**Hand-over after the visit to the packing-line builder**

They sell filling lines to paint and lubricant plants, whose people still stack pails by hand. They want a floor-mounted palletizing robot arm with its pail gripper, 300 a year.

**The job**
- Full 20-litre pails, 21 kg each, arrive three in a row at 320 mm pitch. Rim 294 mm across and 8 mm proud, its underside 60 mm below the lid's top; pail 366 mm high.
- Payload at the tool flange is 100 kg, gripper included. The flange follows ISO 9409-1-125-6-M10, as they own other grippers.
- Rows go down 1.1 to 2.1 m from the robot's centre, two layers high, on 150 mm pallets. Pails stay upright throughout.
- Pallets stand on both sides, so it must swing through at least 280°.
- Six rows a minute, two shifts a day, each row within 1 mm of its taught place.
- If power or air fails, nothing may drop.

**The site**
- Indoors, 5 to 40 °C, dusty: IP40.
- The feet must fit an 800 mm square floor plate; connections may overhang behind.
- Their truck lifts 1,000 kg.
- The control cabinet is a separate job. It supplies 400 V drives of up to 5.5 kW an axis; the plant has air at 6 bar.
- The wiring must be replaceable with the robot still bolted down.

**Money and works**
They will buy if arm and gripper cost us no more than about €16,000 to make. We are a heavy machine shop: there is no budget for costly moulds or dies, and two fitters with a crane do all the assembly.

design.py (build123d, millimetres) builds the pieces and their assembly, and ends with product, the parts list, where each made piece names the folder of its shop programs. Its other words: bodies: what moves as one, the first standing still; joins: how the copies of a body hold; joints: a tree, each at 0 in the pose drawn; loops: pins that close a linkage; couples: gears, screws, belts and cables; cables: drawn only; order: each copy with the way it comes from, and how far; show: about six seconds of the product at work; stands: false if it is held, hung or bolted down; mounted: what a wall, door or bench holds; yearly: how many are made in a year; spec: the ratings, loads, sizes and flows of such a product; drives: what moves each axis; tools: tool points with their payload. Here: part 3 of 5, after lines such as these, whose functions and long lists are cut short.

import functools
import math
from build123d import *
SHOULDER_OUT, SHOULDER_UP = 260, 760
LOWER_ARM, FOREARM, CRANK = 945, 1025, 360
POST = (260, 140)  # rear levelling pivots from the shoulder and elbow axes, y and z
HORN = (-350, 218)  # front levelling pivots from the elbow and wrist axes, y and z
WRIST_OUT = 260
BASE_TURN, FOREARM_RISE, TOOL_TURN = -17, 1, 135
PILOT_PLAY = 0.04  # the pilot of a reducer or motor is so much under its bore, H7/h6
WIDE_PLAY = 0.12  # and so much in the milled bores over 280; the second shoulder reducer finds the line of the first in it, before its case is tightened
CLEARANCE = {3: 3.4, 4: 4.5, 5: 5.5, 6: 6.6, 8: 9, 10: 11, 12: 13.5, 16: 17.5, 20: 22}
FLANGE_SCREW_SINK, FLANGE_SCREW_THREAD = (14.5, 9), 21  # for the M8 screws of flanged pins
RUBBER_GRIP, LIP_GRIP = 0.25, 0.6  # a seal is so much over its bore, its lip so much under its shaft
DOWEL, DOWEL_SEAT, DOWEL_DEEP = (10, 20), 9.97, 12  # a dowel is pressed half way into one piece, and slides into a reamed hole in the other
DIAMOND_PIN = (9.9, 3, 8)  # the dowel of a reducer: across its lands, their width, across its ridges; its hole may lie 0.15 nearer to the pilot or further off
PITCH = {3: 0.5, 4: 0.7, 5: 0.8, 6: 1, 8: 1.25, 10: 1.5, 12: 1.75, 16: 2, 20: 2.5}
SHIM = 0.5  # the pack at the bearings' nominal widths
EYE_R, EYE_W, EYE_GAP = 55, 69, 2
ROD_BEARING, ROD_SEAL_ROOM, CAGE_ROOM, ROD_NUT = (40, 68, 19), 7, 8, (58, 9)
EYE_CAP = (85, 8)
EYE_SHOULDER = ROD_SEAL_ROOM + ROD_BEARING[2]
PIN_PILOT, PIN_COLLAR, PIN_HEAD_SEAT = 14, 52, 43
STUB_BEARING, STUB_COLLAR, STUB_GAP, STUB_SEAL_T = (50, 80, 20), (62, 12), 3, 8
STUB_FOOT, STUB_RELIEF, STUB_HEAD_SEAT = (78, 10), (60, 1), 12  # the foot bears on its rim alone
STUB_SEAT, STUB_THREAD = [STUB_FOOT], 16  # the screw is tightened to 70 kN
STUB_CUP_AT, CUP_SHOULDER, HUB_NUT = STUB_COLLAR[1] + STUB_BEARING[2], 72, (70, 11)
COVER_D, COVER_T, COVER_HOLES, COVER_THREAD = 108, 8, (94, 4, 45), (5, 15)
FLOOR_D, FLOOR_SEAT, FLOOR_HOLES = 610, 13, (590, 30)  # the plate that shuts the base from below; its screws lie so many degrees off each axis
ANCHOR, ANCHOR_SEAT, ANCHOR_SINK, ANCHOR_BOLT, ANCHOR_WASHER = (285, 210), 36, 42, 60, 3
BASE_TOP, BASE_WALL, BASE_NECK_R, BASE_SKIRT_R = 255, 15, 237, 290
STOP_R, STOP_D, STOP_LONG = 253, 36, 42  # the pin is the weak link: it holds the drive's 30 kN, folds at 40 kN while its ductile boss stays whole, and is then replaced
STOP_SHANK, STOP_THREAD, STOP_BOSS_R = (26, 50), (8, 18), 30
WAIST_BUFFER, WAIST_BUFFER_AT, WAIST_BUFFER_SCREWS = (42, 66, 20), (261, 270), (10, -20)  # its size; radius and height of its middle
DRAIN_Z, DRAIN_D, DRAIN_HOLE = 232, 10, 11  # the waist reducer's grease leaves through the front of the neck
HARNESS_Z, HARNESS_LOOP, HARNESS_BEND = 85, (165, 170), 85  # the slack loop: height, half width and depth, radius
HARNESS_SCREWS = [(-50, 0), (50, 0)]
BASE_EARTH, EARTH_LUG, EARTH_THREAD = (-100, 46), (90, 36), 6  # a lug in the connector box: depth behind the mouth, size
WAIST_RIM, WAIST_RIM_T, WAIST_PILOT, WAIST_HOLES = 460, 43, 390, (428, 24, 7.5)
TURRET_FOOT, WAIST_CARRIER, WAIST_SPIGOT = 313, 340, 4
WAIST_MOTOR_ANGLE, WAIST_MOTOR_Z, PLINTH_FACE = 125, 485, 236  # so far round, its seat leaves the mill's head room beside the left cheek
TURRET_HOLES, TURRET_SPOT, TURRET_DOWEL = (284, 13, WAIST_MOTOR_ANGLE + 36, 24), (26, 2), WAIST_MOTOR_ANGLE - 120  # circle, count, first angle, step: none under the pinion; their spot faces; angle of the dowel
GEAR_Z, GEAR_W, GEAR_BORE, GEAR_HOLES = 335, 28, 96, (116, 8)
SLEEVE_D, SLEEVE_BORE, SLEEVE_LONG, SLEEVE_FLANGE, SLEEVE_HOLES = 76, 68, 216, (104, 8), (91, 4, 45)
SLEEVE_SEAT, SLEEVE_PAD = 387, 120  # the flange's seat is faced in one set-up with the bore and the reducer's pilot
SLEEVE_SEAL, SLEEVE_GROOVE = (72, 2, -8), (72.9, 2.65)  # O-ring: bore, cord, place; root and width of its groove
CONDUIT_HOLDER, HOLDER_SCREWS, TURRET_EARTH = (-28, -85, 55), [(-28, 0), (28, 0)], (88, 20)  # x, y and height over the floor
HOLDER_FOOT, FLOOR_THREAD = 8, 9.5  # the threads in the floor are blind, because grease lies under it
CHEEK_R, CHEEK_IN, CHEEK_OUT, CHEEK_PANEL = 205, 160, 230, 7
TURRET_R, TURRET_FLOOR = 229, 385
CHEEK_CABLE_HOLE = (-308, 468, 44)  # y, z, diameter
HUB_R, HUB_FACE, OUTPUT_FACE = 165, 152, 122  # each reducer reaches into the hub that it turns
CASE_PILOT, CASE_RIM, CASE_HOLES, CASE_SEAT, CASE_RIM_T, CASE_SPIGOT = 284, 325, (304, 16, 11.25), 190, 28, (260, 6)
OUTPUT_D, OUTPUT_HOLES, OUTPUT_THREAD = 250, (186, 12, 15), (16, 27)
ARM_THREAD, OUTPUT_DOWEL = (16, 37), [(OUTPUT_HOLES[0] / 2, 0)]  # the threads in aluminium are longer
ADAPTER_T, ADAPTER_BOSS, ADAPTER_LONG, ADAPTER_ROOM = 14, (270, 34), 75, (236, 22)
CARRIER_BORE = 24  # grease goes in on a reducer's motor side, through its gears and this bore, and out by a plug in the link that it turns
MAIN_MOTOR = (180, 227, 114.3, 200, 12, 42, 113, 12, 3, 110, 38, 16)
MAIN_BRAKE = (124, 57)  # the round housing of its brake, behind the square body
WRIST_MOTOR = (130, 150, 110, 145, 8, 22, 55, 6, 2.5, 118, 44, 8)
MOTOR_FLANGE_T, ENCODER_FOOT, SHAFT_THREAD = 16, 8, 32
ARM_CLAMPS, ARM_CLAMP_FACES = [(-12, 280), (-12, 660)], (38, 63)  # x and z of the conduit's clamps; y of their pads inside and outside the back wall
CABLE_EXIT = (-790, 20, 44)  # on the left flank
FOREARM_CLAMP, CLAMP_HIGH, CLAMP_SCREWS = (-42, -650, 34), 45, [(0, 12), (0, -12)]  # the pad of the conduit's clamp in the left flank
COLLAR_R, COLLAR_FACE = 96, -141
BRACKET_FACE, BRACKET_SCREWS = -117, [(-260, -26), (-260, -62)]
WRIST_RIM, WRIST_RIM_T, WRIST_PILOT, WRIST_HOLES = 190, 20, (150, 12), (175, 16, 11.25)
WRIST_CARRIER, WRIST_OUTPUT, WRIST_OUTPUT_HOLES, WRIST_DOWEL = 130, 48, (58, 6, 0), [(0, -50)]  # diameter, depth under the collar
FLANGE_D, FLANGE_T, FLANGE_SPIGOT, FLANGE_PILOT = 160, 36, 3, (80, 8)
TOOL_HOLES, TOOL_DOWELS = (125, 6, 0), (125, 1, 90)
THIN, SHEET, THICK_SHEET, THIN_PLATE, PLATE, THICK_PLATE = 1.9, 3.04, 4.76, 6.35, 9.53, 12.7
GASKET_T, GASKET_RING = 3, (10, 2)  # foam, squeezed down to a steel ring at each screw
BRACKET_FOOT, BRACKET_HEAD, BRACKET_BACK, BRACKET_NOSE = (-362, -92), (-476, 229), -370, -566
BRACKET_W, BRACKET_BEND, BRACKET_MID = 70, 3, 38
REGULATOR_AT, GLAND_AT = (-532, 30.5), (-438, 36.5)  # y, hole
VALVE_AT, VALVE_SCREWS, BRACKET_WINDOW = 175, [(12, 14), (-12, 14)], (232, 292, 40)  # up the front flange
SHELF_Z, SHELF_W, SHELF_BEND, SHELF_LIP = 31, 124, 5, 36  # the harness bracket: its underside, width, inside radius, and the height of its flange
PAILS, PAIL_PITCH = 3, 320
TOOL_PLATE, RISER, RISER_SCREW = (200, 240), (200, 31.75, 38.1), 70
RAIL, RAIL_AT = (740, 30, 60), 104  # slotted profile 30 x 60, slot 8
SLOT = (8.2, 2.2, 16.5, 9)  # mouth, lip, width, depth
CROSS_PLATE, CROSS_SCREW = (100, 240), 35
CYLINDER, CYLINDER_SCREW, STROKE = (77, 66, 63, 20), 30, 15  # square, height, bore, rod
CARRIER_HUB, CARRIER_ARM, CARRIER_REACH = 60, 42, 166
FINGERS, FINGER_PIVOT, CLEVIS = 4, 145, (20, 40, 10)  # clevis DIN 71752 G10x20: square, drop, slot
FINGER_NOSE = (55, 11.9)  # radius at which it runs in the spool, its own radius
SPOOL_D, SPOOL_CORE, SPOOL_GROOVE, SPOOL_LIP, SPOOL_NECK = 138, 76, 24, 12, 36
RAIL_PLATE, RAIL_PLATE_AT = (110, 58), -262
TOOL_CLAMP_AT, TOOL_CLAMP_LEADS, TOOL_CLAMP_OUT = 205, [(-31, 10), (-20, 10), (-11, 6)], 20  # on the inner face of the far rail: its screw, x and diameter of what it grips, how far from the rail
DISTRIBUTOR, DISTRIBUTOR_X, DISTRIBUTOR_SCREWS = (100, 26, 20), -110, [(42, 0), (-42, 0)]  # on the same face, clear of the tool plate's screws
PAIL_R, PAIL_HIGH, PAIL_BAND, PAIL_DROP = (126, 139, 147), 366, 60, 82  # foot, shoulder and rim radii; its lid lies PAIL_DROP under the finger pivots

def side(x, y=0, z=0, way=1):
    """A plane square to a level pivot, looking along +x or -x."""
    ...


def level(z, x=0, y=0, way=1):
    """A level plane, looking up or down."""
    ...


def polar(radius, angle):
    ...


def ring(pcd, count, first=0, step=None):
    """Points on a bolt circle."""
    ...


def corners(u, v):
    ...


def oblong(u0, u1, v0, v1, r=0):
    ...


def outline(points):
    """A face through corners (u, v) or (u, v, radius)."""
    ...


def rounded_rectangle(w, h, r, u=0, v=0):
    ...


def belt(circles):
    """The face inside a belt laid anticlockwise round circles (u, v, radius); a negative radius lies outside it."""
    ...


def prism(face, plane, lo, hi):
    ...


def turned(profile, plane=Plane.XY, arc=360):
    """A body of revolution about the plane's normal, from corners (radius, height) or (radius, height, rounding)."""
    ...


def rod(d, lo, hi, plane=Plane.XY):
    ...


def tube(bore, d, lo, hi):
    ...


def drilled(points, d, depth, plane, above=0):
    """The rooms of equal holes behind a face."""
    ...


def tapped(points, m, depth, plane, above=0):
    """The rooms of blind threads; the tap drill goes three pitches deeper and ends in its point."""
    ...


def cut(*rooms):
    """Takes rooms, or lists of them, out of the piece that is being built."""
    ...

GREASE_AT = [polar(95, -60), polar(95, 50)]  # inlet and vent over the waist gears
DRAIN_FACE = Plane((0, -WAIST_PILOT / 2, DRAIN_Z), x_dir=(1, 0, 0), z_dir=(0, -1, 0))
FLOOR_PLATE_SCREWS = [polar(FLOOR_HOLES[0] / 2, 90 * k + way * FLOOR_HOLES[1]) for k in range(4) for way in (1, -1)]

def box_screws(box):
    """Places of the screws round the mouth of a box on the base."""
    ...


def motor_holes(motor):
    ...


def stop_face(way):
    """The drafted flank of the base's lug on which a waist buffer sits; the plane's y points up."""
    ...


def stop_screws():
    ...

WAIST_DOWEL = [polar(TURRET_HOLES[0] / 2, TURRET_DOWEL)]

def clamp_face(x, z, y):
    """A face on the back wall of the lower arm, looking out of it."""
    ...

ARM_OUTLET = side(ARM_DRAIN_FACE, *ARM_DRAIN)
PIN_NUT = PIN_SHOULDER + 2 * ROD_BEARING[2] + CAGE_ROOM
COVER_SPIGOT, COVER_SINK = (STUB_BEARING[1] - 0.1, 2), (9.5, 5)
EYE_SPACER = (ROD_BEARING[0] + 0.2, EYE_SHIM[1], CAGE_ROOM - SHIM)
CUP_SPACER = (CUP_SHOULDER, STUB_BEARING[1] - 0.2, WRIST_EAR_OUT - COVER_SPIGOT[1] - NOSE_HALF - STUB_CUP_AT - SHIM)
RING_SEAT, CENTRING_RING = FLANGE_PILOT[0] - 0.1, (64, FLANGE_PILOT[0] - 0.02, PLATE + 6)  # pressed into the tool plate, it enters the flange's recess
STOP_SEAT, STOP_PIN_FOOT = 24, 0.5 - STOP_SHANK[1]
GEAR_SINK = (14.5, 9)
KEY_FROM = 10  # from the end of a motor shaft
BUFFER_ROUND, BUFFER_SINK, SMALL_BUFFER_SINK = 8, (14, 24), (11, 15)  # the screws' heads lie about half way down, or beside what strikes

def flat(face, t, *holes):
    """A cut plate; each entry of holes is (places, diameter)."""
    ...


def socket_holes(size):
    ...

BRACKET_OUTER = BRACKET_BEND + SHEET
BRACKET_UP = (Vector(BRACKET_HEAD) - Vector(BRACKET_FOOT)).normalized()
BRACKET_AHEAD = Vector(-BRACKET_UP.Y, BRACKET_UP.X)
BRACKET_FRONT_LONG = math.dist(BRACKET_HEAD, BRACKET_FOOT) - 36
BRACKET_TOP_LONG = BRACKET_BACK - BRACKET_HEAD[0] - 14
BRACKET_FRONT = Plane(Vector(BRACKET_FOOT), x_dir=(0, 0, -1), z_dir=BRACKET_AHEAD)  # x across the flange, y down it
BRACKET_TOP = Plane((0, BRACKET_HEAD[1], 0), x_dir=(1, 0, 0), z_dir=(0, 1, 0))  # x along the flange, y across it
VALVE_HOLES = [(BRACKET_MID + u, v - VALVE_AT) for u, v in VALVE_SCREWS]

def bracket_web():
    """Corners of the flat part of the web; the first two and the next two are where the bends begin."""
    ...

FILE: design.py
def make_hose_bracket():
    web = bracket_web()
    section = outline([(0, 0), (BRACKET_OUTER, 0, BRACKET_OUTER), (BRACKET_OUTER, BRACKET_W), (BRACKET_BEND, BRACKET_W), (BRACKET_BEND, SHEET, BRACKET_BEND), (0, SHEET)])
    with BuildPart() as bracket:
        add(prism(outline(web), Plane.XY, -SHEET, 0))
        add(prism(section, Plane(Vector(web[0]), x_dir=BRACKET_AHEAD, z_dir=-BRACKET_UP), -BRACKET_FRONT_LONG, 0))
        add(prism(section, Plane(Vector(web[2]), x_dir=(0, 1, 0), z_dir=(-1, 0, 0)), -BRACKET_TOP_LONG, 0))
        add(prism(outline([(BRACKET_NOSE, 10, 8), (web[2][0], 10), (web[2][0], BRACKET_W), (BRACKET_NOSE, BRACKET_W, 8)]), BRACKET_TOP, -SHEET, 0))
        cut(drilled(BRACKET_SCREWS, CLEARANCE[8], SHEET, Plane.XY), *(drilled([(y, BRACKET_MID)], d, SHEET, BRACKET_TOP) for y, d in (REGULATOR_AT, GLAND_AT)))
        lo, hi, w = BRACKET_WINDOW
        cut(drilled(VALVE_HOLES, CLEARANCE[4], SHEET, BRACKET_FRONT), prism(rounded_rectangle(w, hi - lo, 12, BRACKET_MID, -(lo + hi) / 2), BRACKET_FRONT, -SHEET, 0))
    return bracket.part


def make_tool_plate(bore=RING_SEAT):
    return flat(rounded_rectangle(*TOOL_PLATE, 4), PLATE, (ring(*TOOL_HOLES), CLEARANCE[10]), (ring(*TOOL_DOWELS), DOWEL_SEAT), (corners(RISER_SCREW, RAIL_AT), CLEARANCE[6]), ([(0, 0)], bore))


def make_cross_plate():
    return flat(rounded_rectangle(*CROSS_PLATE, 4), THICK_PLATE, (corners(CROSS_SCREW, RAIL_AT) + corners(CYLINDER_SCREW, CYLINDER_SCREW), CLEARANCE[6]))


RAIL_PLATE_SCREWS = [(-35, way * RAIL[2] / 4) for way in (1, -1)]


def make_rail_plate():
    return flat(rounded_rectangle(*RAIL_PLATE, 3), THICK_SHEET, (RAIL_PLATE_SCREWS, CLEARANCE[6]))


def carrier_face():
    points = []
    for k in range(FINGERS):
        turn = 45 + 90 * k
        points += [(*tuple(Vector(CARRIER_REACH, way * CARRIER_ARM / 2).rotate(Axis.Z, turn))[:2], 12) for way in (-1, 1)] + [(*polar(CARRIER_HUB - 12, turn + 45), 30)]
    return outline(points)


def make_finger_carrier():
    return flat(carrier_face(), THICK_PLATE, (ring(2 * FINGER_PIVOT, FINGERS, 45), CLEARANCE[10]), (corners(CYLINDER_SCREW, CYLINDER_SCREW), 6), ([(0, 0)], SPOOL_NECK + 4))


def finger_face():
    """About its pivot: x outward, y up. The hook reaches under the pail's rim."""
    nose, r, rim, hook = FINGER_NOSE[0] - FINGER_PIVOT, FINGER_NOSE[1], PAIL_R[2] - FINGER_PIVOT, -PAIL_DROP - PAIL_BAND
    with BuildSketch() as finger:
        add(outline([(nose, -7), (-28, -7, 8), (rim + 4, -42, 10), (rim + 0.05, hook, 0.6), (rim - 6, hook, 0.6), (rim - 6, hook - 5, 1), (rim + 2, hook - 11, 2), (rim + 14, hook - 11, 4), (36, -48, 14), (14, 12, 13), (-50, 12, 20), (nose + 22, 7, 20), (nose, 7)]))
        with Locations((nose, 0)):
            Circle(r)
    return finger.sketch.face()


def make_finger():
    return flat(finger_face(), PLATE, ([(0, 0)], 10))


GUSSET, RISER_THREAD = (28, 4.5, 18), 12  # size, wall, screws from the corner

def make_riser():
    long, w, h = RISER
    with BuildPart() as riser:
        Box(long, w, h, align=(Align.CENTER, Align.CENTER, Align.MIN))
        cut(drilled([(RISER_SCREW, 0), (-RISER_SCREW, 0)], CLEARANCE[6], h, level(h)), *(tapped([(0, 0)], 6, RISER_THREAD, side(way * long / 2, 0, GUSSET[2], way)) for way in (1, -1)))
    return riser.part


def rail_section():
    """The corners of the profile, y and z, and its hollows."""
    (_, w, h), (mouth, lip, wide, deep), points = RAIL, SLOT, []
    notch = [(-mouth / 2, 0), (-mouth / 2, lip), (-wide / 2, lip), (-wide / 2, 4.9), (-4.2, deep), (4.2, deep), (wide / 2, 4.9), (wide / 2, lip), (mouth / 2, lip), (mouth / 2, 0)]
    for turn, far, half, slots in ((0, h / 2, w / 2, [0]), (90, w / 2, h / 2, [-h / 4, h / 4]), (180, h / 2, w / 2, [0]), (270, w / 2, h / 2, [-h / 4, h / 4])):
        run = [(1 - half, 0), *((at + u, v) for at in slots for u, v in notch), (half - 1, 0)]
        points += [tuple(Vector(u, v - far).rotate(Axis.Z, turn))[:2] for u, v in run]
    cores = [[(u, way * h / 4 + v) for u, v in ring(6.8, 16)] for way in (1, -1)]
    return points, [*cores, [(-12.5, -3.5), (-8, -3.5), (-4, -7.5), (4, -7.5), (8, -3.5), (12.5, -3.5), (12.5, 3.5), (8, 3.5), (4, 7.5), (-4, 7.5), (-8, 3.5), (-12.5, 3.5)]]


def make_rail():
    points, hollows = rail_section()
    with BuildPart() as rail:
        add(prism(outline(points), Plane.YZ, -RAIL[0] / 2, RAIL[0] / 2))
        cut([prism(outline(h), Plane.YZ, -RAIL[0], RAIL[0]) for h in hollows])
    return rail.part


# ---------------------------------------------------------------- bought pieces, modelled simply
def hexagon(across, lo, hi, plane=Plane.XY):
    return prism(outline(ring(across / math.cos(math.pi / 6), 6)), plane, lo, hi)


def thread(d, start, end, male=False, pitch=None):
    return {"male": male, "d": d, "pitch": pitch or PITCH[d], "from": list(start), "to": list(end)}


def threads(points, d, z0, z1):
    return [thread(d, (*p, z0), (*p, z1)) for p in points]


@functools.cache
def make_screw(m, long):
    """ISO 4762."""
    head, key = {3: (5.5, 2.5), 4: (7, 3), 5: (8.5, 4), 6: (10, 5), 8: (13, 6), 10: (16, 8), 12: (18, 10), 16: (24, 14)}[m]
    with BuildPart() as screw:
        add(turned([(0, -long), (m / 2 - 0.4, -long), (m / 2, 0.4 - long), (m / 2, 0), (head / 2, 0), (head / 2, 0.9 * m), (head / 2 - 0.1 * m, m), (0, m)]))
        cut(hexagon(key, 0.45 * m, m))
    return screw.part


def make_anchor_bolt():
    """ISO 4017 M20."""
    with BuildPart() as bolt:
        add(hexagon(30, 0, 12.5))
        add(turned([(0, 0), (15, 0), (18, 2.4), (18, 10.1), (15, 12.5), (0, 12.5)]), mode=Mode.INTERSECT)
        add(turned([(0, -ANCHOR_BOLT), (9.4, -ANCHOR_BOLT), (10, 0.6 - ANCHOR_BOLT), (10, 0), (0, 0)]))
    return bolt.part


def make_diamond_pin():
    """The round shank lies under z = 0. The head bears on two lands that look along y, and is relieved along x."""
    (head, land, ridges), r, long = DIAMOND_PIN, DOWEL[0] / 2, DOWEL[1] / 2
    apex = math.sqrt(head**2 - land**2) / 2 * ridges / (ridges - land)
    with BuildPart() as diamond:
        add(turned([(0, 0), (head / 2, 0), (head / 2, long - 2), (head / 2 - 1.2, long), (0, long)]))
        extrude(outline([(ridges / 2, 0), (0, apex), (-ridges / 2, 0), (0, -apex)]), amount=long, mode=Mode.INTERSECT)
        add(turned([(0, -long), (r - 1, -long), (r, 1 - long), (r, 0), (0, 0)]))
    return diamond.part


def make_o_ring(bore, cord=3):
    return Solid.make_torus((bore + cord) / 2, cord / 2)


def o_ring_groove(bore, z, way):
    """The groove for a 3 mm cord in a face at z, sunk along way."""
    return tube(bore, bore + 8.4, *sorted((z, z + way * 2.3)))


def make_cup(bearing):
    """The outer ring of a tapered roller bearing; its back face lies on z = 0."""
    r, high = bearing[1] / 2, bearing[2] - 4.5
    return turned([(r - 5, 0), (r - 0.6, 0), (r, 0.6), (r, high), (r - 2, high)])


def make_cone(bearing):
    """The inner ring with its rollers."""
    bore, r, t = bearing[0] / 2, bearing[1] / 2, bearing[2]
    return turned([(bore, 0), (bore + 4, 0), (bore + 4, 1.5), (r - 5.03 + 4.5 / (t - 4.5), 1.5), (r - 2.03, t - 4.5), (bore + 6, t - 3), (bore + 6, t), (bore + 0.6, t), (bore, t - 0.6)])


def make_ball_ring(bearing, outer):
    """The row of balls goes with the inner ring, and runs in the groove of the outer one."""
    (bore, d, t), ball, play = bearing, 8, 0.02 * outer
    middle = (bore + d) / 2
    balls = tube(middle - ball, middle + ball + 2 * play, (t - ball) / 2 - play, (t + ball) / 2 + play)
    return tube(middle + 2 * play, d, 0, t) - balls if outer else tube(bore, middle, 0, t) + balls


def make_lip_seal(shaft, d, t):
    r, lip = (d + RUBBER_GRIP) / 2, (shaft - LIP_GRIP) / 2
    return turned([(lip + 1, 0), (r, 0), (r, t), (r - 1.2, t), (r - 1.2, 1.5), (lip + 2.2, 1.5), (lip + 2.2, t - 1), (lip, t - 1.5), (lip, t - 2.5)])


def make_lock_nut(m, d, t):
    """Slotted as DIN 981; it is tightened against the cones, their spacer and the shims, and a friction ring in its thread locks it."""
    with BuildPart() as nut:
        add(turned([(m / 2, 0), (d / 2 - 3, 0), (d / 2, 2), (d / 2, t), (m / 2, t)]))
        with PolarLocations(d / 2, 4):
            Box(5, 6, 3 * t, mode=Mode.SUBTRACT)
    return nut.part


def make_shim(bore, d):
    """Toleranced as DIN 988: the bore is D12, the rim d12."""
    return tube(bore + 0.2, d - 0.2, 0, SHIM)


def make_eye_cap():
    r, t = (EYE_CAP[0] + RUBBER_GRIP) / 2, EYE_CAP[1]
    return turned([(0, 0), (r - 1, 0), (r, -1), (r, -t), (r - 3, -t), (r - 3, -2), (0, -2)])


def make_grease_nipple():
    with BuildPart() as nipple:
        add([rod(8, -7, 0), hexagon(9, 0, 4), turned([(0, 4), (2.3, 4), (2.3, 6.5), (3.2, 8), (2.2, 10.5), (0, 10.5)])])
    return nipple.part


def make_grease_plug():
    """DIN 906 M8 x 1."""
    with BuildPart() as plug:
        add(rod(8, -8, 0))
        cut(hexagon(4, -4, 0))
    return plug.part


DRAIN_LONG = 48


def make_drain_tube():
    with BuildPart() as drain:
        add([rod(8, -7, 0), rod(DRAIN_D, 0, DRAIN_LONG), hexagon(13, DRAIN_LONG, DRAIN_LONG + 6)])
        cut(rod(5, -7, DRAIN_LONG), rod(8, DRAIN_LONG - 3, DRAIN_LONG + 6))
    return drain.part


def make_valve_nut():
    """ISO 10511 M4."""
    with BuildPart() as nut:
        add([hexagon(7, 0, 3.2), turned([(0, 3.2), (3.3, 3.2), (2.8, 5), (0, 5)])])
        cut(rod(4, 0, 5))
    return nut.part


# Servo motors stand on their flange, the shaft toward -z, the plugs toward -y.
def square_long(motor):
    return motor[1] - MAIN_BRAKE[1] * (motor is MAIN_MOTOR)


def motor_rooms(motor):
    """Diameter, start and end of the windings and of the brake."""
    square, long = motor[:2]
    if motor is MAIN_MOTOR:
        return (square - 20, 22, square_long(motor) - 6), (MAIN_BRAKE[0] - 8, square_long(motor), long - 14)
    return (round(0.8 * square), 22, long - 46), (round(0.5 * square), long - 38, long - 2)


MAIN_PLUG, WRIST_PLUG = (0, -185, 52), (0, -112, 100)  # where the power leads leave


def encoder_plug(motor):
    return 0, -motor[9] / 2 - 34, motor[1] + motor[10] / 2


def encoder_holes(motor):
    return ring(motor[9] - 10, 4, 45)


def make_motor_housing(motor):
    square, long, pilot, pcd, bolt, shaft = motor[:6]
    half, notch = square / 2 - 2, pcd / 2 * math.sqrt(0.5) - bolt
    quarter = [(half, -notch, 3), (half, notch, 3), (notch, notch, bolt * 0.8)]
    body = [(*tuple(Vector(u, v).rotate(Axis.Z, 90 * k))[:2], r) for k in range(4) for u, v, r in quarter]
    with BuildPart() as housing:
        add([prism(rounded_rectangle(square, square, 12), Plane.XY, 0, MOTOR_FLANGE_T), prism(outline(body), Plane.XY, MOTOR_FLANGE_T, square_long(motor)), rod(pilot - PILOT_PLAY, -3, 0)])
        if motor is MAIN_MOTOR:
            add(turned([(0, square_long(motor)), (MAIN_BRAKE[0] / 2, square_long(motor)), (MAIN_BRAKE[0] / 2, long, 3), (0, long)]))
            add(turned([(0, half - 2), (34, half - 2), (22, half + 26), (20, -MAIN_PLUG[1] + 16, 8), (0, -MAIN_PLUG[1] + 16)], Plane.XZ.shift_origin((0, 0, 110))))
            add(turned([(0, MAIN_PLUG[2]), (12, MAIN_PLUG[2]), (17, MAIN_PLUG[2] + 8), (17, 84), (14, 86), (14, 110), (0, 110)], level(0, *MAIN_PLUG[:2])))
        else:
            add(turned([(0, half - 2), (16, half - 2), (16, half + 30), (10, -WRIST_PLUG[1]), (0, -WRIST_PLUG[1])], Plane.XZ.shift_origin((0, 0, WRIST_PLUG[2]))))
        cut(drilled(motor_holes(motor), CLEARANCE[bolt], MOTOR_FLANGE_T, level(MOTOR_FLANGE_T)), rod(shaft + 0.06, -4, long), [rod(*room) for room in motor_rooms(motor)], o_ring_groove(motor_seal(motor), 0, 1))
        cut(drilled(encoder_holes(motor), 4, 12, level(long)))
    return housing.part


def motor_seal(motor):
    return round(motor[2]) + 6


def make_motor_winding(motor):
    d, lo, hi = motor_rooms(motor)[0]
    return tube(0.6 * d + 1, d, lo, hi)


def make_motor_brake(motor):
    d, lo, hi = motor_rooms(motor)[1]
    return tube(motor[5] + 1, d, lo, hi)


def make_motor_encoder(motor):
    long, (d, high) = motor[1], motor[9:11]
    _, y, z = encoder_plug(motor)
    with BuildPart() as encoder:
        add(turned([(0, long + 12), (motor[5] / 2 + 1, long + 12), (motor[5] / 2 + 1, long), (d / 2, long), (d / 2 - 2, long + high, 9), (0, long + high)]))
        add(rod(20, d / 2 - 6, -y, Plane.XZ.shift_origin((0, 0, z))))
        cut(drilled(encoder_holes(motor), CLEARANCE[4], ENCODER_FOOT, level(long + ENCODER_FOOT)), drilled(encoder_holes(motor), 11, 0, level(long + ENCODER_FOOT), high))
    return encoder.part


def motor_key(motor, more=0, top=-22):
    shaft, out, w, h = motor[5:9]
    return prism(belt([(0, KEY_FROM - out + w / 2 - more, w / 2 - 0.01 + more), (0, top, w / 2 - 0.01 + more)]), Plane.YZ, 0, shaft / 2 + h + more)


def make_motor_rotor(motor):
    long, shaft, out, (d, lo, hi) = motor[1], motor[5], motor[6], motor_rooms(motor)[0]
    with BuildPart() as rotor:
        add([turned([(0, -out), (shaft / 2 - 0.5, -out), (shaft / 2, 0.5 - out), (shaft / 2, lo + 2), (0.3 * d, lo + 2), (0.3 * d, hi - 2), (shaft / 2, hi - 2), (shaft / 2, long + 10), (0, long + 10)]), motor_key(motor)])
        cut(rod(motor[11], -out, SHAFT_THREAD - out))
    return rotor.part


def make_input_gear(motor, d, tip, head_seat):
    """A reducer's input, in the frame of the motor whose keyed shaft it takes; a screw draws it against the shaft's end."""
    shaft, out, bolt = *motor[5:7], motor[11]
    with BuildPart() as gear:
        add(turned([(0, tip), (0.4 * d, tip), (0.4 * d, -out - 8), (d / 2, -out - 6), (d / 2, -12), (shaft / 2 + 0.6, -12), (shaft / 2, -12.6), (shaft / 2, -out), (0, -out)]))
        cut(motor_key(motor, 0.02, 0), rod(CLEARANCE[bolt], tip, 0), rod(1.5 * bolt + 2, tip, head_seat))
    return gear.part


# The shoulder reducer lies along z as it does along x in the robot.
SHOULDER_INPUT, SHOULDER_BOLT_SEAT, MOTOR_FACE = (58, -150, -134), 218, CASE_SEAT + CASE_RIM_T + ADAPTER_LONG
OUTPUT_SEAL, ADAPTER_SEAL, INPUT_ROOM = 226, 270, 1.5  # an input gear runs on the motor's bearings, and the grease passes between it and the carrier


def main_bearing(d, z, play=0):
    """The shoulder between a reducer's two main bearings, which holds the carrier in its case."""
    return tube(d - 10 - 2 * play, d + 2, z - 5 - play, z + 5 + play)


def make_shoulder_case():
    back, bore = CASE_SEAT + CASE_RIM_T, (OUTPUT_D - PILOT_PLAY) / 2 + 0.05
    with BuildPart() as case:
        add(turned([(bore, HUB_FACE + 4), (CASE_PILOT / 2 - 1, HUB_FACE + 4), ((CASE_PILOT - WIDE_PLAY) / 2, HUB_FACE + 5), ((CASE_PILOT - WIDE_PLAY) / 2, CASE_SEAT), (CASE_RIM / 2, CASE_SEAT), (CASE_RIM / 2, back),
                    ((CASE_SPIGOT[0] - PILOT_PLAY) / 2, back), ((CASE_SPIGOT[0] - PILOT_PLAY) / 2, back + CASE_SPIGOT[1]), (bore, back + CASE_SPIGOT[1])]))
        add(main_bearing(OUTPUT_D, CASE_SEAT))
        cut(drilled(ring(*CASE_HOLES), CLEARANCE[12], CASE_RIM_T, level(back)), o_ring_groove(ADAPTER_SEAL, back, -1))
    return case.part


def make_shoulder_carrier():
    r, back, pocket, floor = (OUTPUT_D - PILOT_PLAY) / 2, CASE_SEAT + CASE_RIM_T, SHOULDER_INPUT[0] / 2 + INPUT_ROOM, MOTOR_FACE + SHOULDER_INPUT[1] - 5
    with BuildPart() as carrier:
        add(turned([(CARRIER_BORE / 2, OUTPUT_FACE), (r - 0.6, OUTPUT_FACE), (r, OUTPUT_FACE + 0.6), (r, back + 4), (112, back + 4), (112, back + 18), (pocket, back + 18), (pocket, floor), (CARRIER_BORE / 2, floor)]))
        cut(drilled(ring(*OUTPUT_HOLES), CLEARANCE[16], 100, level(SHOULDER_BOLT_SEAT)), drilled(ring(*OUTPUT_HOLES), 26, 0, level(SHOULDER_BOLT_SEAT), 30), o_ring_groove(OUTPUT_SEAL, OUTPUT_FACE, 1))
        cut(main_bearing(OUTPUT_D, CASE_SEAT, 0.05), drilled(OUTPUT_DOWEL, DOWEL_SEAT, DOWEL[1] / 2, level(OUTPUT_FACE, way=-1)))
    return carrier.part


# The waist reducer is drawn at its height in the robot.
WAIST_BOTTOM, WAIST_SEAL, WAIST_FACE_SEAL, CARRIER_FACE = 175, (95, 8), 248, TURRET_FOOT + WAIST_SPIGOT  # the O-ring lies inside the ring of screws


def make_waist_case():
    r, top, bore = (WAIST_PILOT - WIDE_PLAY) / 2, BASE_TOP + WAIST_RIM_T, (WAIST_CARRIER - WIDE_PLAY) / 2 + 0.05
    with BuildPart() as case:
        add(turned([(WAIST_SEAL[0] / 2, WAIST_BOTTOM), (r - 12, WAIST_BOTTOM), (r, WAIST_BOTTOM + 40), (r, BASE_TOP), (WAIST_RIM / 2, BASE_TOP), (WAIST_RIM / 2, top - 1), (WAIST_RIM / 2 - 1, top), (bore, top),
                    (bore, WAIST_BOTTOM + 15), (SLEEVE_D / 2 + 4, WAIST_BOTTOM + 15), (SLEEVE_D / 2 + 4, WAIST_BOTTOM + 12), (WAIST_SEAL[0] / 2, WAIST_BOTTOM + 12)]))
        add(main_bearing(WAIST_CARRIER, BASE_TOP))
        cut(drilled(ring(*WAIST_HOLES), CLEARANCE[12], WAIST_RIM_T, level(top)))
        cut(rod(8, -9, 1, DRAIN_FACE), rod(5, -17, 0, DRAIN_FACE), rod(5, WAIST_BOTTOM + 11, DRAIN_Z + 3, level(0, 0, 16 - r)), rod(5, -32, -15, DRAIN_FACE.shift_origin((0, -WAIST_PILOT / 2, WAIST_BOTTOM + 14))))  # the outlet draws from its floor
    return case.part


def make_waist_carrier():
    r = (WAIST_CARRIER - WIDE_PLAY) / 2
    with BuildPart() as carrier:
        add(turned([(50.03, WAIST_BOTTOM + 16), (r, WAIST_BOTTOM + 16), (r, CARRIER_FACE - 0.6), (r - 0.6, CARRIER_FACE), (70, CARRIER_FACE), (70, 298), (50.03, 298)]))
        cut(drilled(ring(*TURRET_HOLES), 16, 32, level(CARRIER_FACE)), o_ring_groove(WAIST_FACE_SEAL, CARRIER_FACE, -1), main_bearing(WAIST_CARRIER, BASE_TOP, 0.05))
        cut(drilled(WAIST_DOWEL, DOWEL[0], DOWEL_DEEP, level(CARRIER_FACE)))
    return carrier.part


def make_waist_input():
    with BuildPart() as shaft:
        add(turned([(40, 200), (50, 200), (50, 300), (67, 300), (67, GEAR_Z), (GEAR_BORE / 2 - 0.01, GEAR_Z), (GEAR_BORE / 2 - 0.01, GEAR_Z + 10), (40, GEAR_Z + 10)]))
        cut(drilled(ring(*GEAR_HOLES), 8, 22, level(GEAR_Z)))
    return shaft.part


# The wrist reducer hangs from the collar's face, z = 0.
WRIST_INPUT, WRIST_SEAL, FLANGE_SEAL = (34, -98, -89), 154, 32


def make_wrist_case():
    bore = WRIST_CARRIER / 2 + 0.03
    with BuildPart() as case:
        add(turned([(bore, 5 - WRIST_OUTPUT), (78, 5 - WRIST_OUTPUT), (78, -WRIST_RIM_T), (WRIST_RIM / 2, -WRIST_RIM_T), (WRIST_RIM / 2, -1), (WRIST_RIM / 2 - 1, 0), ((WRIST_PILOT[0] - PILOT_PLAY) / 2, 0), ((WRIST_PILOT[0] - PILOT_PLAY) / 2, WRIST_PILOT[1]), (bore, WRIST_PILOT[1])]))
        add(main_bearing(WRIST_CARRIER, -WRIST_RIM_T / 2))
        cut(drilled(ring(*WRIST_HOLES), CLEARANCE[8], WRIST_RIM_T, level(0)), o_ring_groove(WRIST_SEAL, 0, -1))
    return case.part


def make_wrist_carrier():
    r, bore = WRIST_CARRIER / 2 - 0.02, WRIST_INPUT[0] / 2 + INPUT_ROOM
    with BuildPart() as carrier:
        add(turned([(CARRIER_BORE / 2, -WRIST_OUTPUT), (r - 0.5, -WRIST_OUTPUT), (r, 0.5 - WRIST_OUTPUT), (r, 16), (56, 16), (56, 30), (bore, 30), (bore, -24), (CARRIER_BORE / 2, -24)]))
        cut(o_ring_groove(FLANGE_SEAL, -WRIST_OUTPUT, 1))
        cut(drilled(ring(*WRIST_OUTPUT_HOLES), 10, 22, level(-WRIST_OUTPUT, way=-1)), main_bearing(WRIST_CARRIER, -WRIST_RIM_T / 2, 0.05), drilled(WRIST_DOWEL, DOWEL_SEAT, 0, level(-WRIST_OUTPUT), DOWEL[1] / 2))
    return carrier.part


def make_socket(size):
    """A heavy-duty bulkhead housing with its keyed insert and locking lever."""
    (wide, long), _, (w, h) = size
    half, end = w / 2 - 0.5, h / 2 - 3
    with BuildPart() as socket:
        add([prism(rounded_rectangle(wide, long, 4), Plane.XY, 0, 4), prism(rounded_rectangle(w + 8, h + 5, 4), Plane.XY, 4, 29), prism(rounded_rectangle(w - 1, h - 3, 3), Plane.XY, -18, 0)])
        add(prism(rounded_rectangle(6, h - 2, 2, half + 7), Plane.XY, 10, 36))
        cut(prism(outline([(-half, -end), (half, -end), (half, end - 8), (half - 8, end), (-half, end)]), Plane.XY, 14, 30), drilled(socket_holes(size), CLEARANCE[4], 4, level(4)))
    return socket.part


def bulkhead(d, through, head, head_long, tail, bore):
    """A fitting that is nutted through a panel; the panel lies under z = 0."""
    with BuildPart() as fitting:
        add([hexagon(head, 0, 6), rod(head - 3, 6, head_long), rod(d, -through - tail, 0)])
        cut(rod(bore, -100, 100))
    return fitting.part


def panel_nut(d, across, t):
    with BuildPart() as nut:
        add(hexagon(across, 0, t))
        cut(rod(d, 0, t))
    return nut.part


REGULATOR_PORT = (44, -28)  # y and z of the mouths of its two elbows, which look down


def make_regulator():
    """Panel mounted: the body hangs under z = 0, the knob stands above, the gauge looks along -x."""
    y, z = REGULATOR_PORT
    with BuildPart() as regulator:
        add([prism(rounded_rectangle(40, 40, 5), Plane.XY, -46, 0), rod(30, 0, 12), turned([(0, 12), (14, 12), (13.5, 40, 3), (0, 40)]), rod(28, 18, 32, side(0, 0, -22, -1))])
        add([rod(18, -y, y, Plane.XZ.shift_origin((0, 0, -14))), *(rod(17, z, -6, level(0, 0, way * y)) for way in (1, -1))])
    return regulator.part


VALVE_INLET, VALVE_OUTLETS = (0, -52, 16), [(-9, -22, 42), (9, -22, 42)]


def make_valve():
    """Lies on z = 0; the inlet and two silencers at its -y end, two outlets on top, the coil at its +y end."""
    with BuildPart() as valve:
        add(prism(rounded_rectangle(36, 72, 3), Plane.XY, 0, 26))
        add([rod(16, 34, -VALVE_INLET[1], Plane.XZ.shift_origin((0, 0, VALVE_INLET[2]))), *(rod(16, 26, z, level(0, x, y)) for x, y, z in VALVE_OUTLETS)])
        add([rod(8, 34, 50, Plane.XZ.shift_origin((way * 13, 0, 7))) for way in (1, -1)])
        cut(drilled(VALVE_SCREWS, CLEARANCE[4], 26, level(26)))
    return valve.part


def make_valve_coil():
    return prism(rounded_rectangle(24, 46, 3, 0, 59), Plane.XY, 0, 32)


def make_earth_stud():
    with BuildPart() as stud:
        add([rod(6, -EARTH_THREAD, 18), hexagon(10, 0, 4), rod(12, 4, 6), hexagon(10, 6, 11)])
    return stud.part


MAIN_LEAD = 17  # torsion-rated PUR servo cable for 90 C: 4 x 6 mm2 and two screened pairs
SLEEVE_LEADS, MIDDLE_LEADS = [MAIN_LEAD, 7, 7, 7, 7, MAIN_LEAD, 10, 10, 7, MAIN_LEAD], [4, 6]  # round the bore, and in its middle


def sleeve_place(slot):
    """The leads round the bore have equal gaps between them."""
    count, shares = len(SLEEVE_LEADS), [d + 4 for d in SLEEVE_LEADS]
    return polar(23, (sum(shares[:slot]) + shares[slot] / 2) * 360 / sum(shares) - 18) if slot < count else polar(5, 180 * (slot - count))


def make_cable_clamp():
    """Pressed into the sleeve or the holder, it closes on the cables."""
    with BuildPart() as insert:
        add(rod(SLEEVE_BORE + 1, -24, 0))
        cut(*(drilled([sleeve_place(k)], d + 0.2, 24, Plane.XY) for k, d in enumerate(SLEEVE_LEADS + MIDDLE_LEADS)))
    return insert.part


def make_harness_holder():
    high, foot, r = HARNESS_Z - SHELF_Z - THICK_SHEET, HOLDER_FOOT, SLEEVE_BORE / 2 + 7
    with BuildPart() as holder:
        add(prism(outline([(-58, 0), (58, 0), (58, foot), (r, foot), (r, high + r, r - 1), (-r, high + r, r - 1), (-r, foot), (-58, foot)]), Plane.XZ, -12, 12))
        cut(rod(SLEEVE_BORE, -12, 12, Plane.XZ.shift_origin((0, 0, high))), drilled(HARNESS_SCREWS, CLEARANCE[5], foot, level(foot)))
    return holder.part


def make_conduit_clamp():
    """It is shut round the conduit, drawn into the link with it, and screwed from outside."""
    with BuildPart() as clamp:
        add(prism(outline([(-21, 0), (21, 0), (21, CLAMP_HIGH + 21, 20), (-21, CLAMP_HIGH + 21, 20)]), Plane.XZ, -18, 18))
        cut(rod(34.4, -18, 18, Plane.XZ.shift_origin((0, 0, CLAMP_HIGH))), drilled(CLAMP_SCREWS, 5, 14, level(0, way=-1)))
    return clamp.part


def make_hose_clamp():
    with BuildPart() as clamp:
        add(prism(outline(oblong(-42, 8, -8, 8, 2)), Plane.XY, 0, 33))
        cut(rod(CLEARANCE[6], 0, 33), [rod(d + 0.2, -8, 8, Plane.XZ.shift_origin((u, 0, TOOL_CLAMP_OUT))) for u, d in TOOL_CLAMP_LEADS])
    return clamp.part


DISTRIBUTOR_PORTS, DISTRIBUTOR_TRUNK = [(22 * k - 22, 0, DISTRIBUTOR[2] + 22) for k in range(PAILS)], (DISTRIBUTOR[0] / 2 + 24, 0, 10)


def make_distributor():
    long, wide, high = DISTRIBUTOR
    with BuildPart() as box:
        add([prism(rounded_rectangle(long, wide, 4), Plane.XY, 0, high), *(rod(9, high, z, level(0, x, y)) for x, y, z in DISTRIBUTOR_PORTS), rod(14, long / 2, DISTRIBUTOR_TRUNK[0], side(0, *DISTRIBUTOR_TRUNK[1:]))])
        cut(drilled(DISTRIBUTOR_SCREWS, CLEARANCE[6], high, level(high)), drilled(DISTRIBUTOR_SCREWS, 11, 7, level(high)))
    return box.part


def make_conduit_holder():
    """A rib in its bore lies in a groove of the conduit"""
    high, foot = CONDUIT_HOLDER[2], HOLDER_FOOT
    with BuildPart() as holder:
        add(prism(outline([(-36, 0), (36, 0), (36, foot), (21, foot), (21, high + 21, 20), (-21, high + 21, 20), (-21, foot), (-36, foot)]), Plane.XZ, -10, 10))
        cut(rod(34.4, -10, 10, Plane.XZ.shift_origin((0, 0, high))), drilled(HOLDER_SCREWS, CLEARANCE[5], foot, level(foot)))
    return holder.part


def make_grommet():
    r = CABLE_EXIT[2] / 2
    barbs = [corner for z in (-12, -6) for corner in ((r, z - 3), (r + 0.6, z), (r, z))]
    return turned([(r - 3, -18), (r - 1, -18), *barbs, (r, 0), (r + 4, 0), (r + 4, 2, 1), (r - 3, 2, 1.5)])


CONDUIT_LEADS = {"power": (7, -7, 10), "encoder": (6, 6, 7), "valve": (-6, 6, 7), "air": (-7, -7, 10), "switches": (0, 0, 6)}  # place in the conduit, diameter


def make_lead_gland():
    """A grommet whose slit middle grips each lead."""
    with BuildPart() as gland:
        add([make_grommet(), rod(CABLE_EXIT[2] - 5, -18, 0)])
        cut([rod(d + 0.2, -19, 1, level(0, -u, -v)) for u, v, d in CONDUIT_LEADS.values()])
    return gland.part


CYLINDER_PORTS, SWITCH_LEAD = [(0, 66, 54), (0, 66, 12)], (CYLINDER[0] / 2, 8, 52)


def make_cylinder_barrel():
    square, high, bore, shaft = CYLINDER
    with BuildPart() as barrel:
        extrude(rounded_rectangle(square, square, 6), amount=high)
        add([rod(16, -y - 8, -square / 2 + 1, Plane.XZ.shift_origin((0, 0, z))) for _, y, z in CYLINDER_PORTS] + [rod(16, -18, 18, side(0, y, z)) for _, y, z in CYLINDER_PORTS])
        add(prism(rounded_rectangle(24, 62, 4, 0, high / 2), Plane.XZ, -square / 2 - 18, -square / 2))  # the check valve shuts the air in under the piston until the upper port has pressure
        with PolarLocations(square / 2, 3, 180, 270):
            with Locations((0, -8), (0, 8)):
                Box(8, 4, 3 * high, mode=Mode.SUBTRACT)  # grooves for the position switches
        cut(rod(bore, 14, 14 + STROKE + 22), rod(shaft + 0.06, 0, 14), drilled(corners(CYLINDER_SCREW, CYLINDER_SCREW), CLEARANCE[6], high, level(high)))
    return barrel.part


def make_cylinder_switch():
    """It lies in a groove of the barrel, and tells both ends of the stroke."""
    x, y, z = SWITCH_LEAD
    return prism(outline(oblong(x - 4, x, y - 2, y + 2)), Plane.XY, z - 34, z + 4)


def make_cylinder_rod():
    _, _, bore, shaft = CYLINDER
    low = 14 + STROKE
    return turned([(5, -8), (shaft / 2, -8), (shaft / 2, low), (bore / 2 - 0.03, low), (bore / 2 - 0.03, low + 22), (0, low + 22), (0, 14), (5, 14)])


def make_clevis():
    """About its pin, which lies along z; the threaded end is toward +y."""
    square, drop, slot = CLEVIS
    with BuildPart() as clevis:
        add([prism(outline([(-square / 2, -12, 8), (square / 2, -12, 8), (square / 2, 26), (-square / 2, 26)]), Plane.XY, -square / 2, square / 2), rod(18, -drop, -26, Plane.XZ)])
        cut(prism(outline(oblong(-20, 20, -20, 20)), Plane.XY, -slot / 2, slot / 2), rod(10, -20, 20), rod(10, -drop, -20, Plane.XZ))
    return clevis.part


def make_clevis_pin():
    half, r = CLEVIS[0] / 2, 4.98
    return turned([(0, -half - 3), (7, -half - 3), (7, -half), (r, -half), (r, half + 0.1), (4, half + 0.1), (4, half + 1.15), (r, half + 1.15), (r, half + 2.5), (r - 0.5, half + 3), (0, half + 3)])


def make_e_clip():
    """DIN 6799 8."""
    with BuildPart() as clip:
        add(tube(8, 16, 0, 1))
        cut(prism(outline(oblong(-3.3, 3.3, 0, 10)), Plane.XY, 0, 1))
    return clip.part


def make_slot_nut():
    """Lies along x under the profile's face, z = 0."""
    lip = SLOT[1]
    with BuildPart() as nut:
        add(prism(outline([(-3.9, -0.5), (-3.9, -lip), (-7.5, -lip), (-7.5, -4.8), (-5, -7.3), (5, -7.3), (7.5, -4.8), (7.5, -lip), (3.9, -lip), (3.9, -0.5)]), Plane.YZ, -9, 9))
        cut(rod(6, -9, 0))
    return nut.part


def make_gusset():
    size, wall, at = GUSSET
    with BuildPart() as gusset:
        add(prism(outline([(0, 0), (size, 0), (size, wall), (wall, size), (0, size)]), Plane.XZ, -size / 2, size / 2))
        cut(prism(outline(oblong(wall, 40, wall, 40)), Plane.XZ, 3 - size / 2, size / 2 - 3), rod(CLEARANCE[6], 0, wall, level(0, at)), rod(CLEARANCE[6], 0, wall, side(0, 0, at)))
    return gusset.part


def make_rail_cap():
    """Its pegs have crush ribs"""
    _, w, h = RAIL
    with BuildPart() as cap:
        add([prism(rounded_rectangle(w, h, 2), Plane.XY, 0, 4), *drilled([(0, h / 4), (0, -h / 4)], 6.72, 9, Plane.XY)])
    return cap.part


def make_pail():
    """A 20 litre pail with its lid; z = 0 is the underside of the rim."""
    (foot, shoulder, rim), low = PAIL_R, PAIL_BAND - PAIL_HIGH
    waist = (foot + shoulder) / 2 - 1.5
    with BuildPart() as pail:
        add(turned([(0, low + 6), (foot - 6, low + 6), (foot - 5, low), (foot, low, 2), (waist, low + 125), (waist + 1, low + 127), (shoulder, 0), (rim, 0, 1), (rim, 20), (rim - 1.5, 22), (rim - 1.5, 26), (rim, 28), (rim, 42), (rim - 3, 46),
                    (rim - 3, PAIL_BAND, 4), (rim - 13, PAIL_BAND, 2), (rim - 15, PAIL_BAND - 14), (0, PAIL_BAND - 14)]))
        cut(turned([(0, low + 8), (foot - 2, low + 8), (shoulder - 2, 0), (shoulder - 2, PAIL_BAND - 16), (0, PAIL_BAND - 16)]))
    return pail.part


BAIL_DROP = 98


def make_pail_bail():
    r = PAIL_R[2] - 1
    with BuildPart() as bail:
        path = Edge.make_spline([Vector(*polar(r, a), -10 - BAIL_DROP * math.cos(math.radians(a))) for a in range(-90, 91, 15)])
        sweep(Plane(path @ 0, z_dir=path % 0) * Face(Wire.make_circle(2)), path)
        add([rod(9, PAIL_R[1] - 0.2, r + 3, Plane((0, 0, -10), z_dir=(0, way, 0))) for way in (1, -1)])
        add(rod(14, -40, 40, Plane((r - 2, 0, -8 - BAIL_DROP), z_dir=(0, 1, 0))))
    return bail.part


# ---------------------------------------------------------------- where each copy sits, in the order of assembly
STAND = Pos(0, 0, ANCHOR_BOLT - ANCHOR_SEAT - ANCHOR_WASHER)  # the mounting face; the anchor bolts go so deep into the floor plate
BASE = STAND * Rot(0, 0, BASE_TURN)
TILT = Rot(-FOREARM_RISE, 0, 0)
SHOULDER = STAND * Pos(0, -SHOULDER_OUT, SHOULDER_UP)
ELBOW = SHOULDER * Pos(0, 0, LOWER_ARM)
CRANK_AT, FOREARM_AT = SHOULDER * TILT, ELBOW * TILT
DRIVE_ROD_AT = Pos((CRANK_AT * Pos(0, CRANK, 0)).position)
REAR_ROD_AT, UPPER_ROD_AT = SHOULDER * Pos(0, *POST), ELBOW * Pos(0, *HORN) * TILT
WRIST = Pos((FOREARM_AT * Pos(0, -FOREARM, 0)).position)
COLLAR = WRIST * Pos(0, -WRIST_OUT, COLLAR_FACE)
TOOL = COLLAR * Pos(0, 0, -WRIST_OUTPUT - FLANGE_T) * Rot(0, 0, TOOL_TURN)
BRACKET = WRIST * side(BRACKET_FACE).location
FLIP = Rot(180, 0, 0)
UP, DOWN, RIGHT, LEFT = (0, 0, 1), (0, 0, -1), (1, 0, 0), (-1, 0, 0)

PLACES, BODIES, JOINS, STEPS = {}, {"base": []}, [], [[]]


def copies(piece, body, *places):
    """Adds copies of a piece to a body, and gives their names."""
    had = PLACES.setdefault(piece, [])
    names = [f"{piece}-{len(had) + k + 1}" for k in range(len(places))]
    had += places
    BODIES.setdefault(body, []).extend(names)
    return names


def xyz(vector):
    return [round(v, 4) for v in vector]


def point(frame, x=0, y=0, z=0):
    return xyz((frame * Pos(x, y, z)).position)


def way(frame, x=0, y=0, z=1):
    return xyz((frame * Pos(x, y, z)).position - frame.position)


def put(names, source=None, travel=0, then=None):
    """A step of the assembly: where it comes from, and, if it comes round a corner."""
    move = {} if source is None else {"path": [[v * travel for v in source], list(then)]} if then else {"from": list(source), "travel": travel}
    STEPS[-1].append({"put": names, **move})
    return names


def fit(piece, body, frame, travel, join=None):
    """Puts one copy in along its frame's z; join is (the copy that holds it, how)."""
    name = put(copies(piece, body, frame), way(frame, z=math.copysign(1, travel)), abs(travel))[0]
    if join:
        JOINS.append([name, *join])
    return name


def screws(m, long, body, frame, points=((0, 0),)):
    return put(copies(f"Screw M{m}x{long}", body, *(frame * Pos(*p) for p in points)), way(frame), long + 5)


def bench():
    """What follows is built aside."""
    STEPS.append([])


def bring(group, source, travel, then=None):
    steps = STEPS.pop()
    STEPS[-1].append({"group": group, "steps": steps})
    put([f"@{group}"], source, travel, then)


def on(frame, plane):
    return frame * plane.location


def up(frame, z):
    return frame * Pos(0, 0, z)


def o_ring(bore, body, face):
    """An O-ring laid into the groove of a face."""
    return fit(f"O-ring {bore}", body, up(face, -1.15), 10)


def motor(size, body, rotor_body, frame, rotor_frame):
    """A servo motor on the bench, with its encoder and O-ring; gives its housing and its rotor."""
    sizes = MAIN_MOTOR if size == "Main" else WRIST_MOTOR
    fixed = [copies(f"{size} motor {part}", body, frame)[0] for part in ("housing", "winding", "brake")]
    rotor = copies(f"{size} motor rotor", rotor_body, rotor_frame)
    put(fixed + rotor)
    fit(f"{size} motor encoder", body, frame, 20)
    screws(4, 16, body, up(frame, sizes[1] + ENCODER_FOOT), encoder_holes(sizes))
    o_ring(motor_seal(sizes), body, frame * FLIP)
    return fixed[0], rotor[0]


def taper_bearing(size, outer_body, inner_body, frame, housing=None):
    """It goes in cup first and is pressed into the housing; without one, it slides in cone first."""
    cup, cone = copies(f"Bearing {size} cup", outer_body, frame) + copies(f"Bearing {size} cone", inner_body, frame)
    put([cup, cone], way(frame, z=1 if housing else -1), 100)
    if housing:
        JOINS.append([cup, housing, "press"])


def outer_cup(size, body, frame, housing):
    """A tapered bearing comes apart. This cup is pressed in on the bench, with the bare housing on the anvil; its cone follows once the housing is on its pin."""
    fit(f"Bearing {size} cup", body, frame, 100, (housing, "press"))

def diamond_pin(body, face, radius, holder):
    """It stands on the face's x, with its lands across that radius: the pilot centres the link, and the pin only clocks it."""
    fit("Diamond pin", body, face * Pos(radius, 0), 15, (holder, "press"))


def small_buffer(piece, body, face, size, points):
    fit(piece, body, face, 20)
    screws(6, 20, body, up(face, size[2] - SMALL_BUFFER_SINK[1]), points)


def conduit_clamp(body, outside, wall, screw, *move):
    put(copies("Conduit clamp", body, up(outside, -wall) * FLIP), *move)
    screws(5, screw, body, outside, CLAMP_SCREWS)


def flanged_pin(piece, body, face, holes):
    fit(piece, body, face, 30)
    screws(8, 25, body, up(face, -FLANGE_SCREW_SINK[1]), ring(*holes))


def rod_pin(body, face):
    fit("Rod pin", body, face, 30)
    screws(12, 80, body, up(face, PIN_HEAD_SEAT))


def eye_back(eye, eye_body, pin_body, face):
    """Both cups, the inner cone and the seal go into an eye before it is slid on its pin."""
    outer_cup(32008, eye_body, up(face, EYE_GAP + EYE_SHOULDER + CAGE_ROOM), eye)
    taper_bearing(32008, eye_body, pin_body, up(face, EYE_GAP + EYE_SHOULDER) * FLIP, eye)
    fit("Seal 52x68", eye_body, up(face, EYE_GAP), -20, (eye, "press"))


def eye_front(eye, eye_body, pin_body, face):
    fit("Eye spacer", pin_body, up(face, EYE_GAP + EYE_SHOULDER), 45)
    fit("Eye shim", pin_body, up(face, EYE_GAP + EYE_SHOULDER + EYE_SPACER[2]), 45)
    fit("Bearing 32008 cone", pin_body, up(face, EYE_GAP + EYE_SHOULDER + CAGE_ROOM), 100)
    fit("Lock nut KM8", pin_body, up(face, PIN_NUT), 25)
    fit("Eye cap", eye_body, up(face, EYE_GAP + EYE_W), 15, (eye, "press"))


def stub(ear, ear_body, face, cup_spacer="Cup spacer", size=CUP_SPACER):
    fit("Stub shaft", "forearm", face, 120)
    screws(STUB_THREAD, 50, "forearm", up(face, STUB_HEAD_SEAT))
    fit("Seal 62x80", ear_body, up(face, STUB_GAP + STUB_SEAL_T) * FLIP, -120, (ear, "press"))
    taper_bearing(32010, ear_body, "forearm", up(face, STUB_CUP_AT) * FLIP)
    fit(cup_spacer, ear_body, up(face, STUB_CUP_AT), 70)
    fit("Cup shim", ear_body, up(face, STUB_CUP_AT + size[2]), 40)


def pivot_cover(body, face):
    fit("Pivot cover", body, face, 15)
    screws(5, 16, body, up(face, COVER_T - COVER_SINK[1]), ring(*COVER_HOLES))


def grease_ports(body, inlet, outlet):
    fit("Grease nipple", body, inlet, 15)
    fit("Grease plug", body, outlet, 15)


def drain(body, face):
    fit("Drain tube", body, face, 70)
    fit("Grease plug", body, up(face, DRAIN_LONG + 6), 15)


def gasket(piece, box, face):
    """The foam with its rings; it is drawn at its free thickness."""
    fit(piece, "base", up(face, (GASKET_RING[1] - GASKET_T) / 2), 10)
    put(copies("Gasket ring", "base", *(face * Pos(*p) for p in box_screws(box))), way(face), 10)


# Base and waist. All cap screws are class 12.9, and are set with medium thread locker.
put(copies("Base", "base", BASE))
fit("Floor plate", "base", up(BASE, FLOOR_SEAT - SHEET), -30)
screws(6, 12, "base", up(BASE, FLOOR_SEAT - SHEET) * FLIP, FLOOR_PLATE_SCREWS)
for hand in (1, -1):
    small_buffer("Waist buffer", "base", on(BASE, stop_face(hand)), WAIST_BUFFER, stop_screws())
GEAR_AT = STAND * Rot(0, 0, WAIST_MOTOR_ANGLE)
bench()
put(copies("Waist reducer case", "base", BASE) + copies("Waist reducer carrier", "turret", STAND) + copies("Waist reducer input", "waist gear", GEAR_AT))
fit("Seal 76x95", "base", up(STAND, WAIST_BOTTOM + 12 - WAIST_SEAL[1]), -25, ("Waist reducer case-1", "press"))
bring("waist reducer", UP, 150)
screws(12, 70, "base", up(BASE, BASE_TOP + WAIST_RIM_T), ring(*WAIST_HOLES))
drain("base", on(BASE, DRAIN_FACE))
o_ring(WAIST_FACE_SEAL, "turret", up(STAND, CARRIER_FACE))
fit("Centre gear", "waist gear", up(GEAR_AT, GEAR_Z), 30)
screws(8, 35, "waist gear", up(GEAR_AT, GEAR_Z + GEAR_W - GEAR_SINK[1]), ring(*GEAR_HOLES))
bench()
put(copies("Turret", "turret", STAND))
diamond_pin("turret", up(STAND, CARRIER_FACE) * Rot(0, 0, TURRET_DOWEL) * FLIP, TURRET_HOLES[0] / 2, "Turret-1")
fit("Stop pin", "turret", STAND * Pos(0, -STOP_R, TURRET_FOOT) * FLIP, 60)
screws(STOP_THREAD[0], 90, "turret", STAND * Pos(0, -STOP_R, TURRET_FOOT - STOP_SEAT) * FLIP)
bring("turret", UP, 120)
screws(16, 90, "turret", up(STAND, TURRET_FLOOR - TURRET_SPOT[1]), ring(*TURRET_HOLES))
bench()
put(copies("Cable sleeve", "turret", up(STAND, SLEEVE_SEAT)))
STEPS[-1].append({"put": copies(f"O-ring {SLEEVE_SEAL[0]}", "turret", up(STAND, SLEEVE_SEAT + SLEEVE_SEAL[2])), "in_place": "opened"})  # stretched over the sleeve
bring("cable sleeve", UP, 320)
screws(5, 16, "turret", up(STAND, SLEEVE_SEAT + SLEEVE_FLANGE[1]), ring(*SLEEVE_HOLES))
fit("Cable clamp", "turret", up(STAND, SLEEVE_SEAT + 3), 40, ("Cable sleeve-1", "press"))
grease_ports("turret", *(STAND * Pos(*p, TURRET_FLOOR) for p in GREASE_AT))
fit("Earth stud", "turret", STAND * Pos(*TURRET_EARTH, TURRET_FLOOR), 10)
fit("Conduit holder", "turret", STAND * Pos(*CONDUIT_HOLDER[:2], TURRET_FLOOR), 20)
screws(5, 16, "turret", STAND * Pos(*CONDUIT_HOLDER[:2], TURRET_FLOOR + HOLDER_FOOT), HOLDER_SCREWS)
for hand in (1, -1):
    fit("Grommet", "turret", on(STAND, side(hand * (CHEEK_OUT - CHEEK_PANEL), *CHEEK_CABLE_HOLE[:2], hand)), 30, ("Turret-1", "press"))

# Shoulder
bench()
put(copies("Lower arm", "lower arm", SHOULDER))
fit("Grease plug", "lower arm", on(SHOULDER, ARM_OUTLET), 15)
for at in ARM_CLAMPS:
    conduit_clamp("lower arm", on(SHOULDER, clamp_face(*at, ARM_CLAMP_FACES[1])), ARM_CLAMP_FACES[1] - ARM_CLAMP_FACES[0], 35, (0, -1, 0), 8, (0, 0, LOWER_ARM + 100 - at[1]))
bench()
put(copies("Crank", "crank", CRANK_AT))
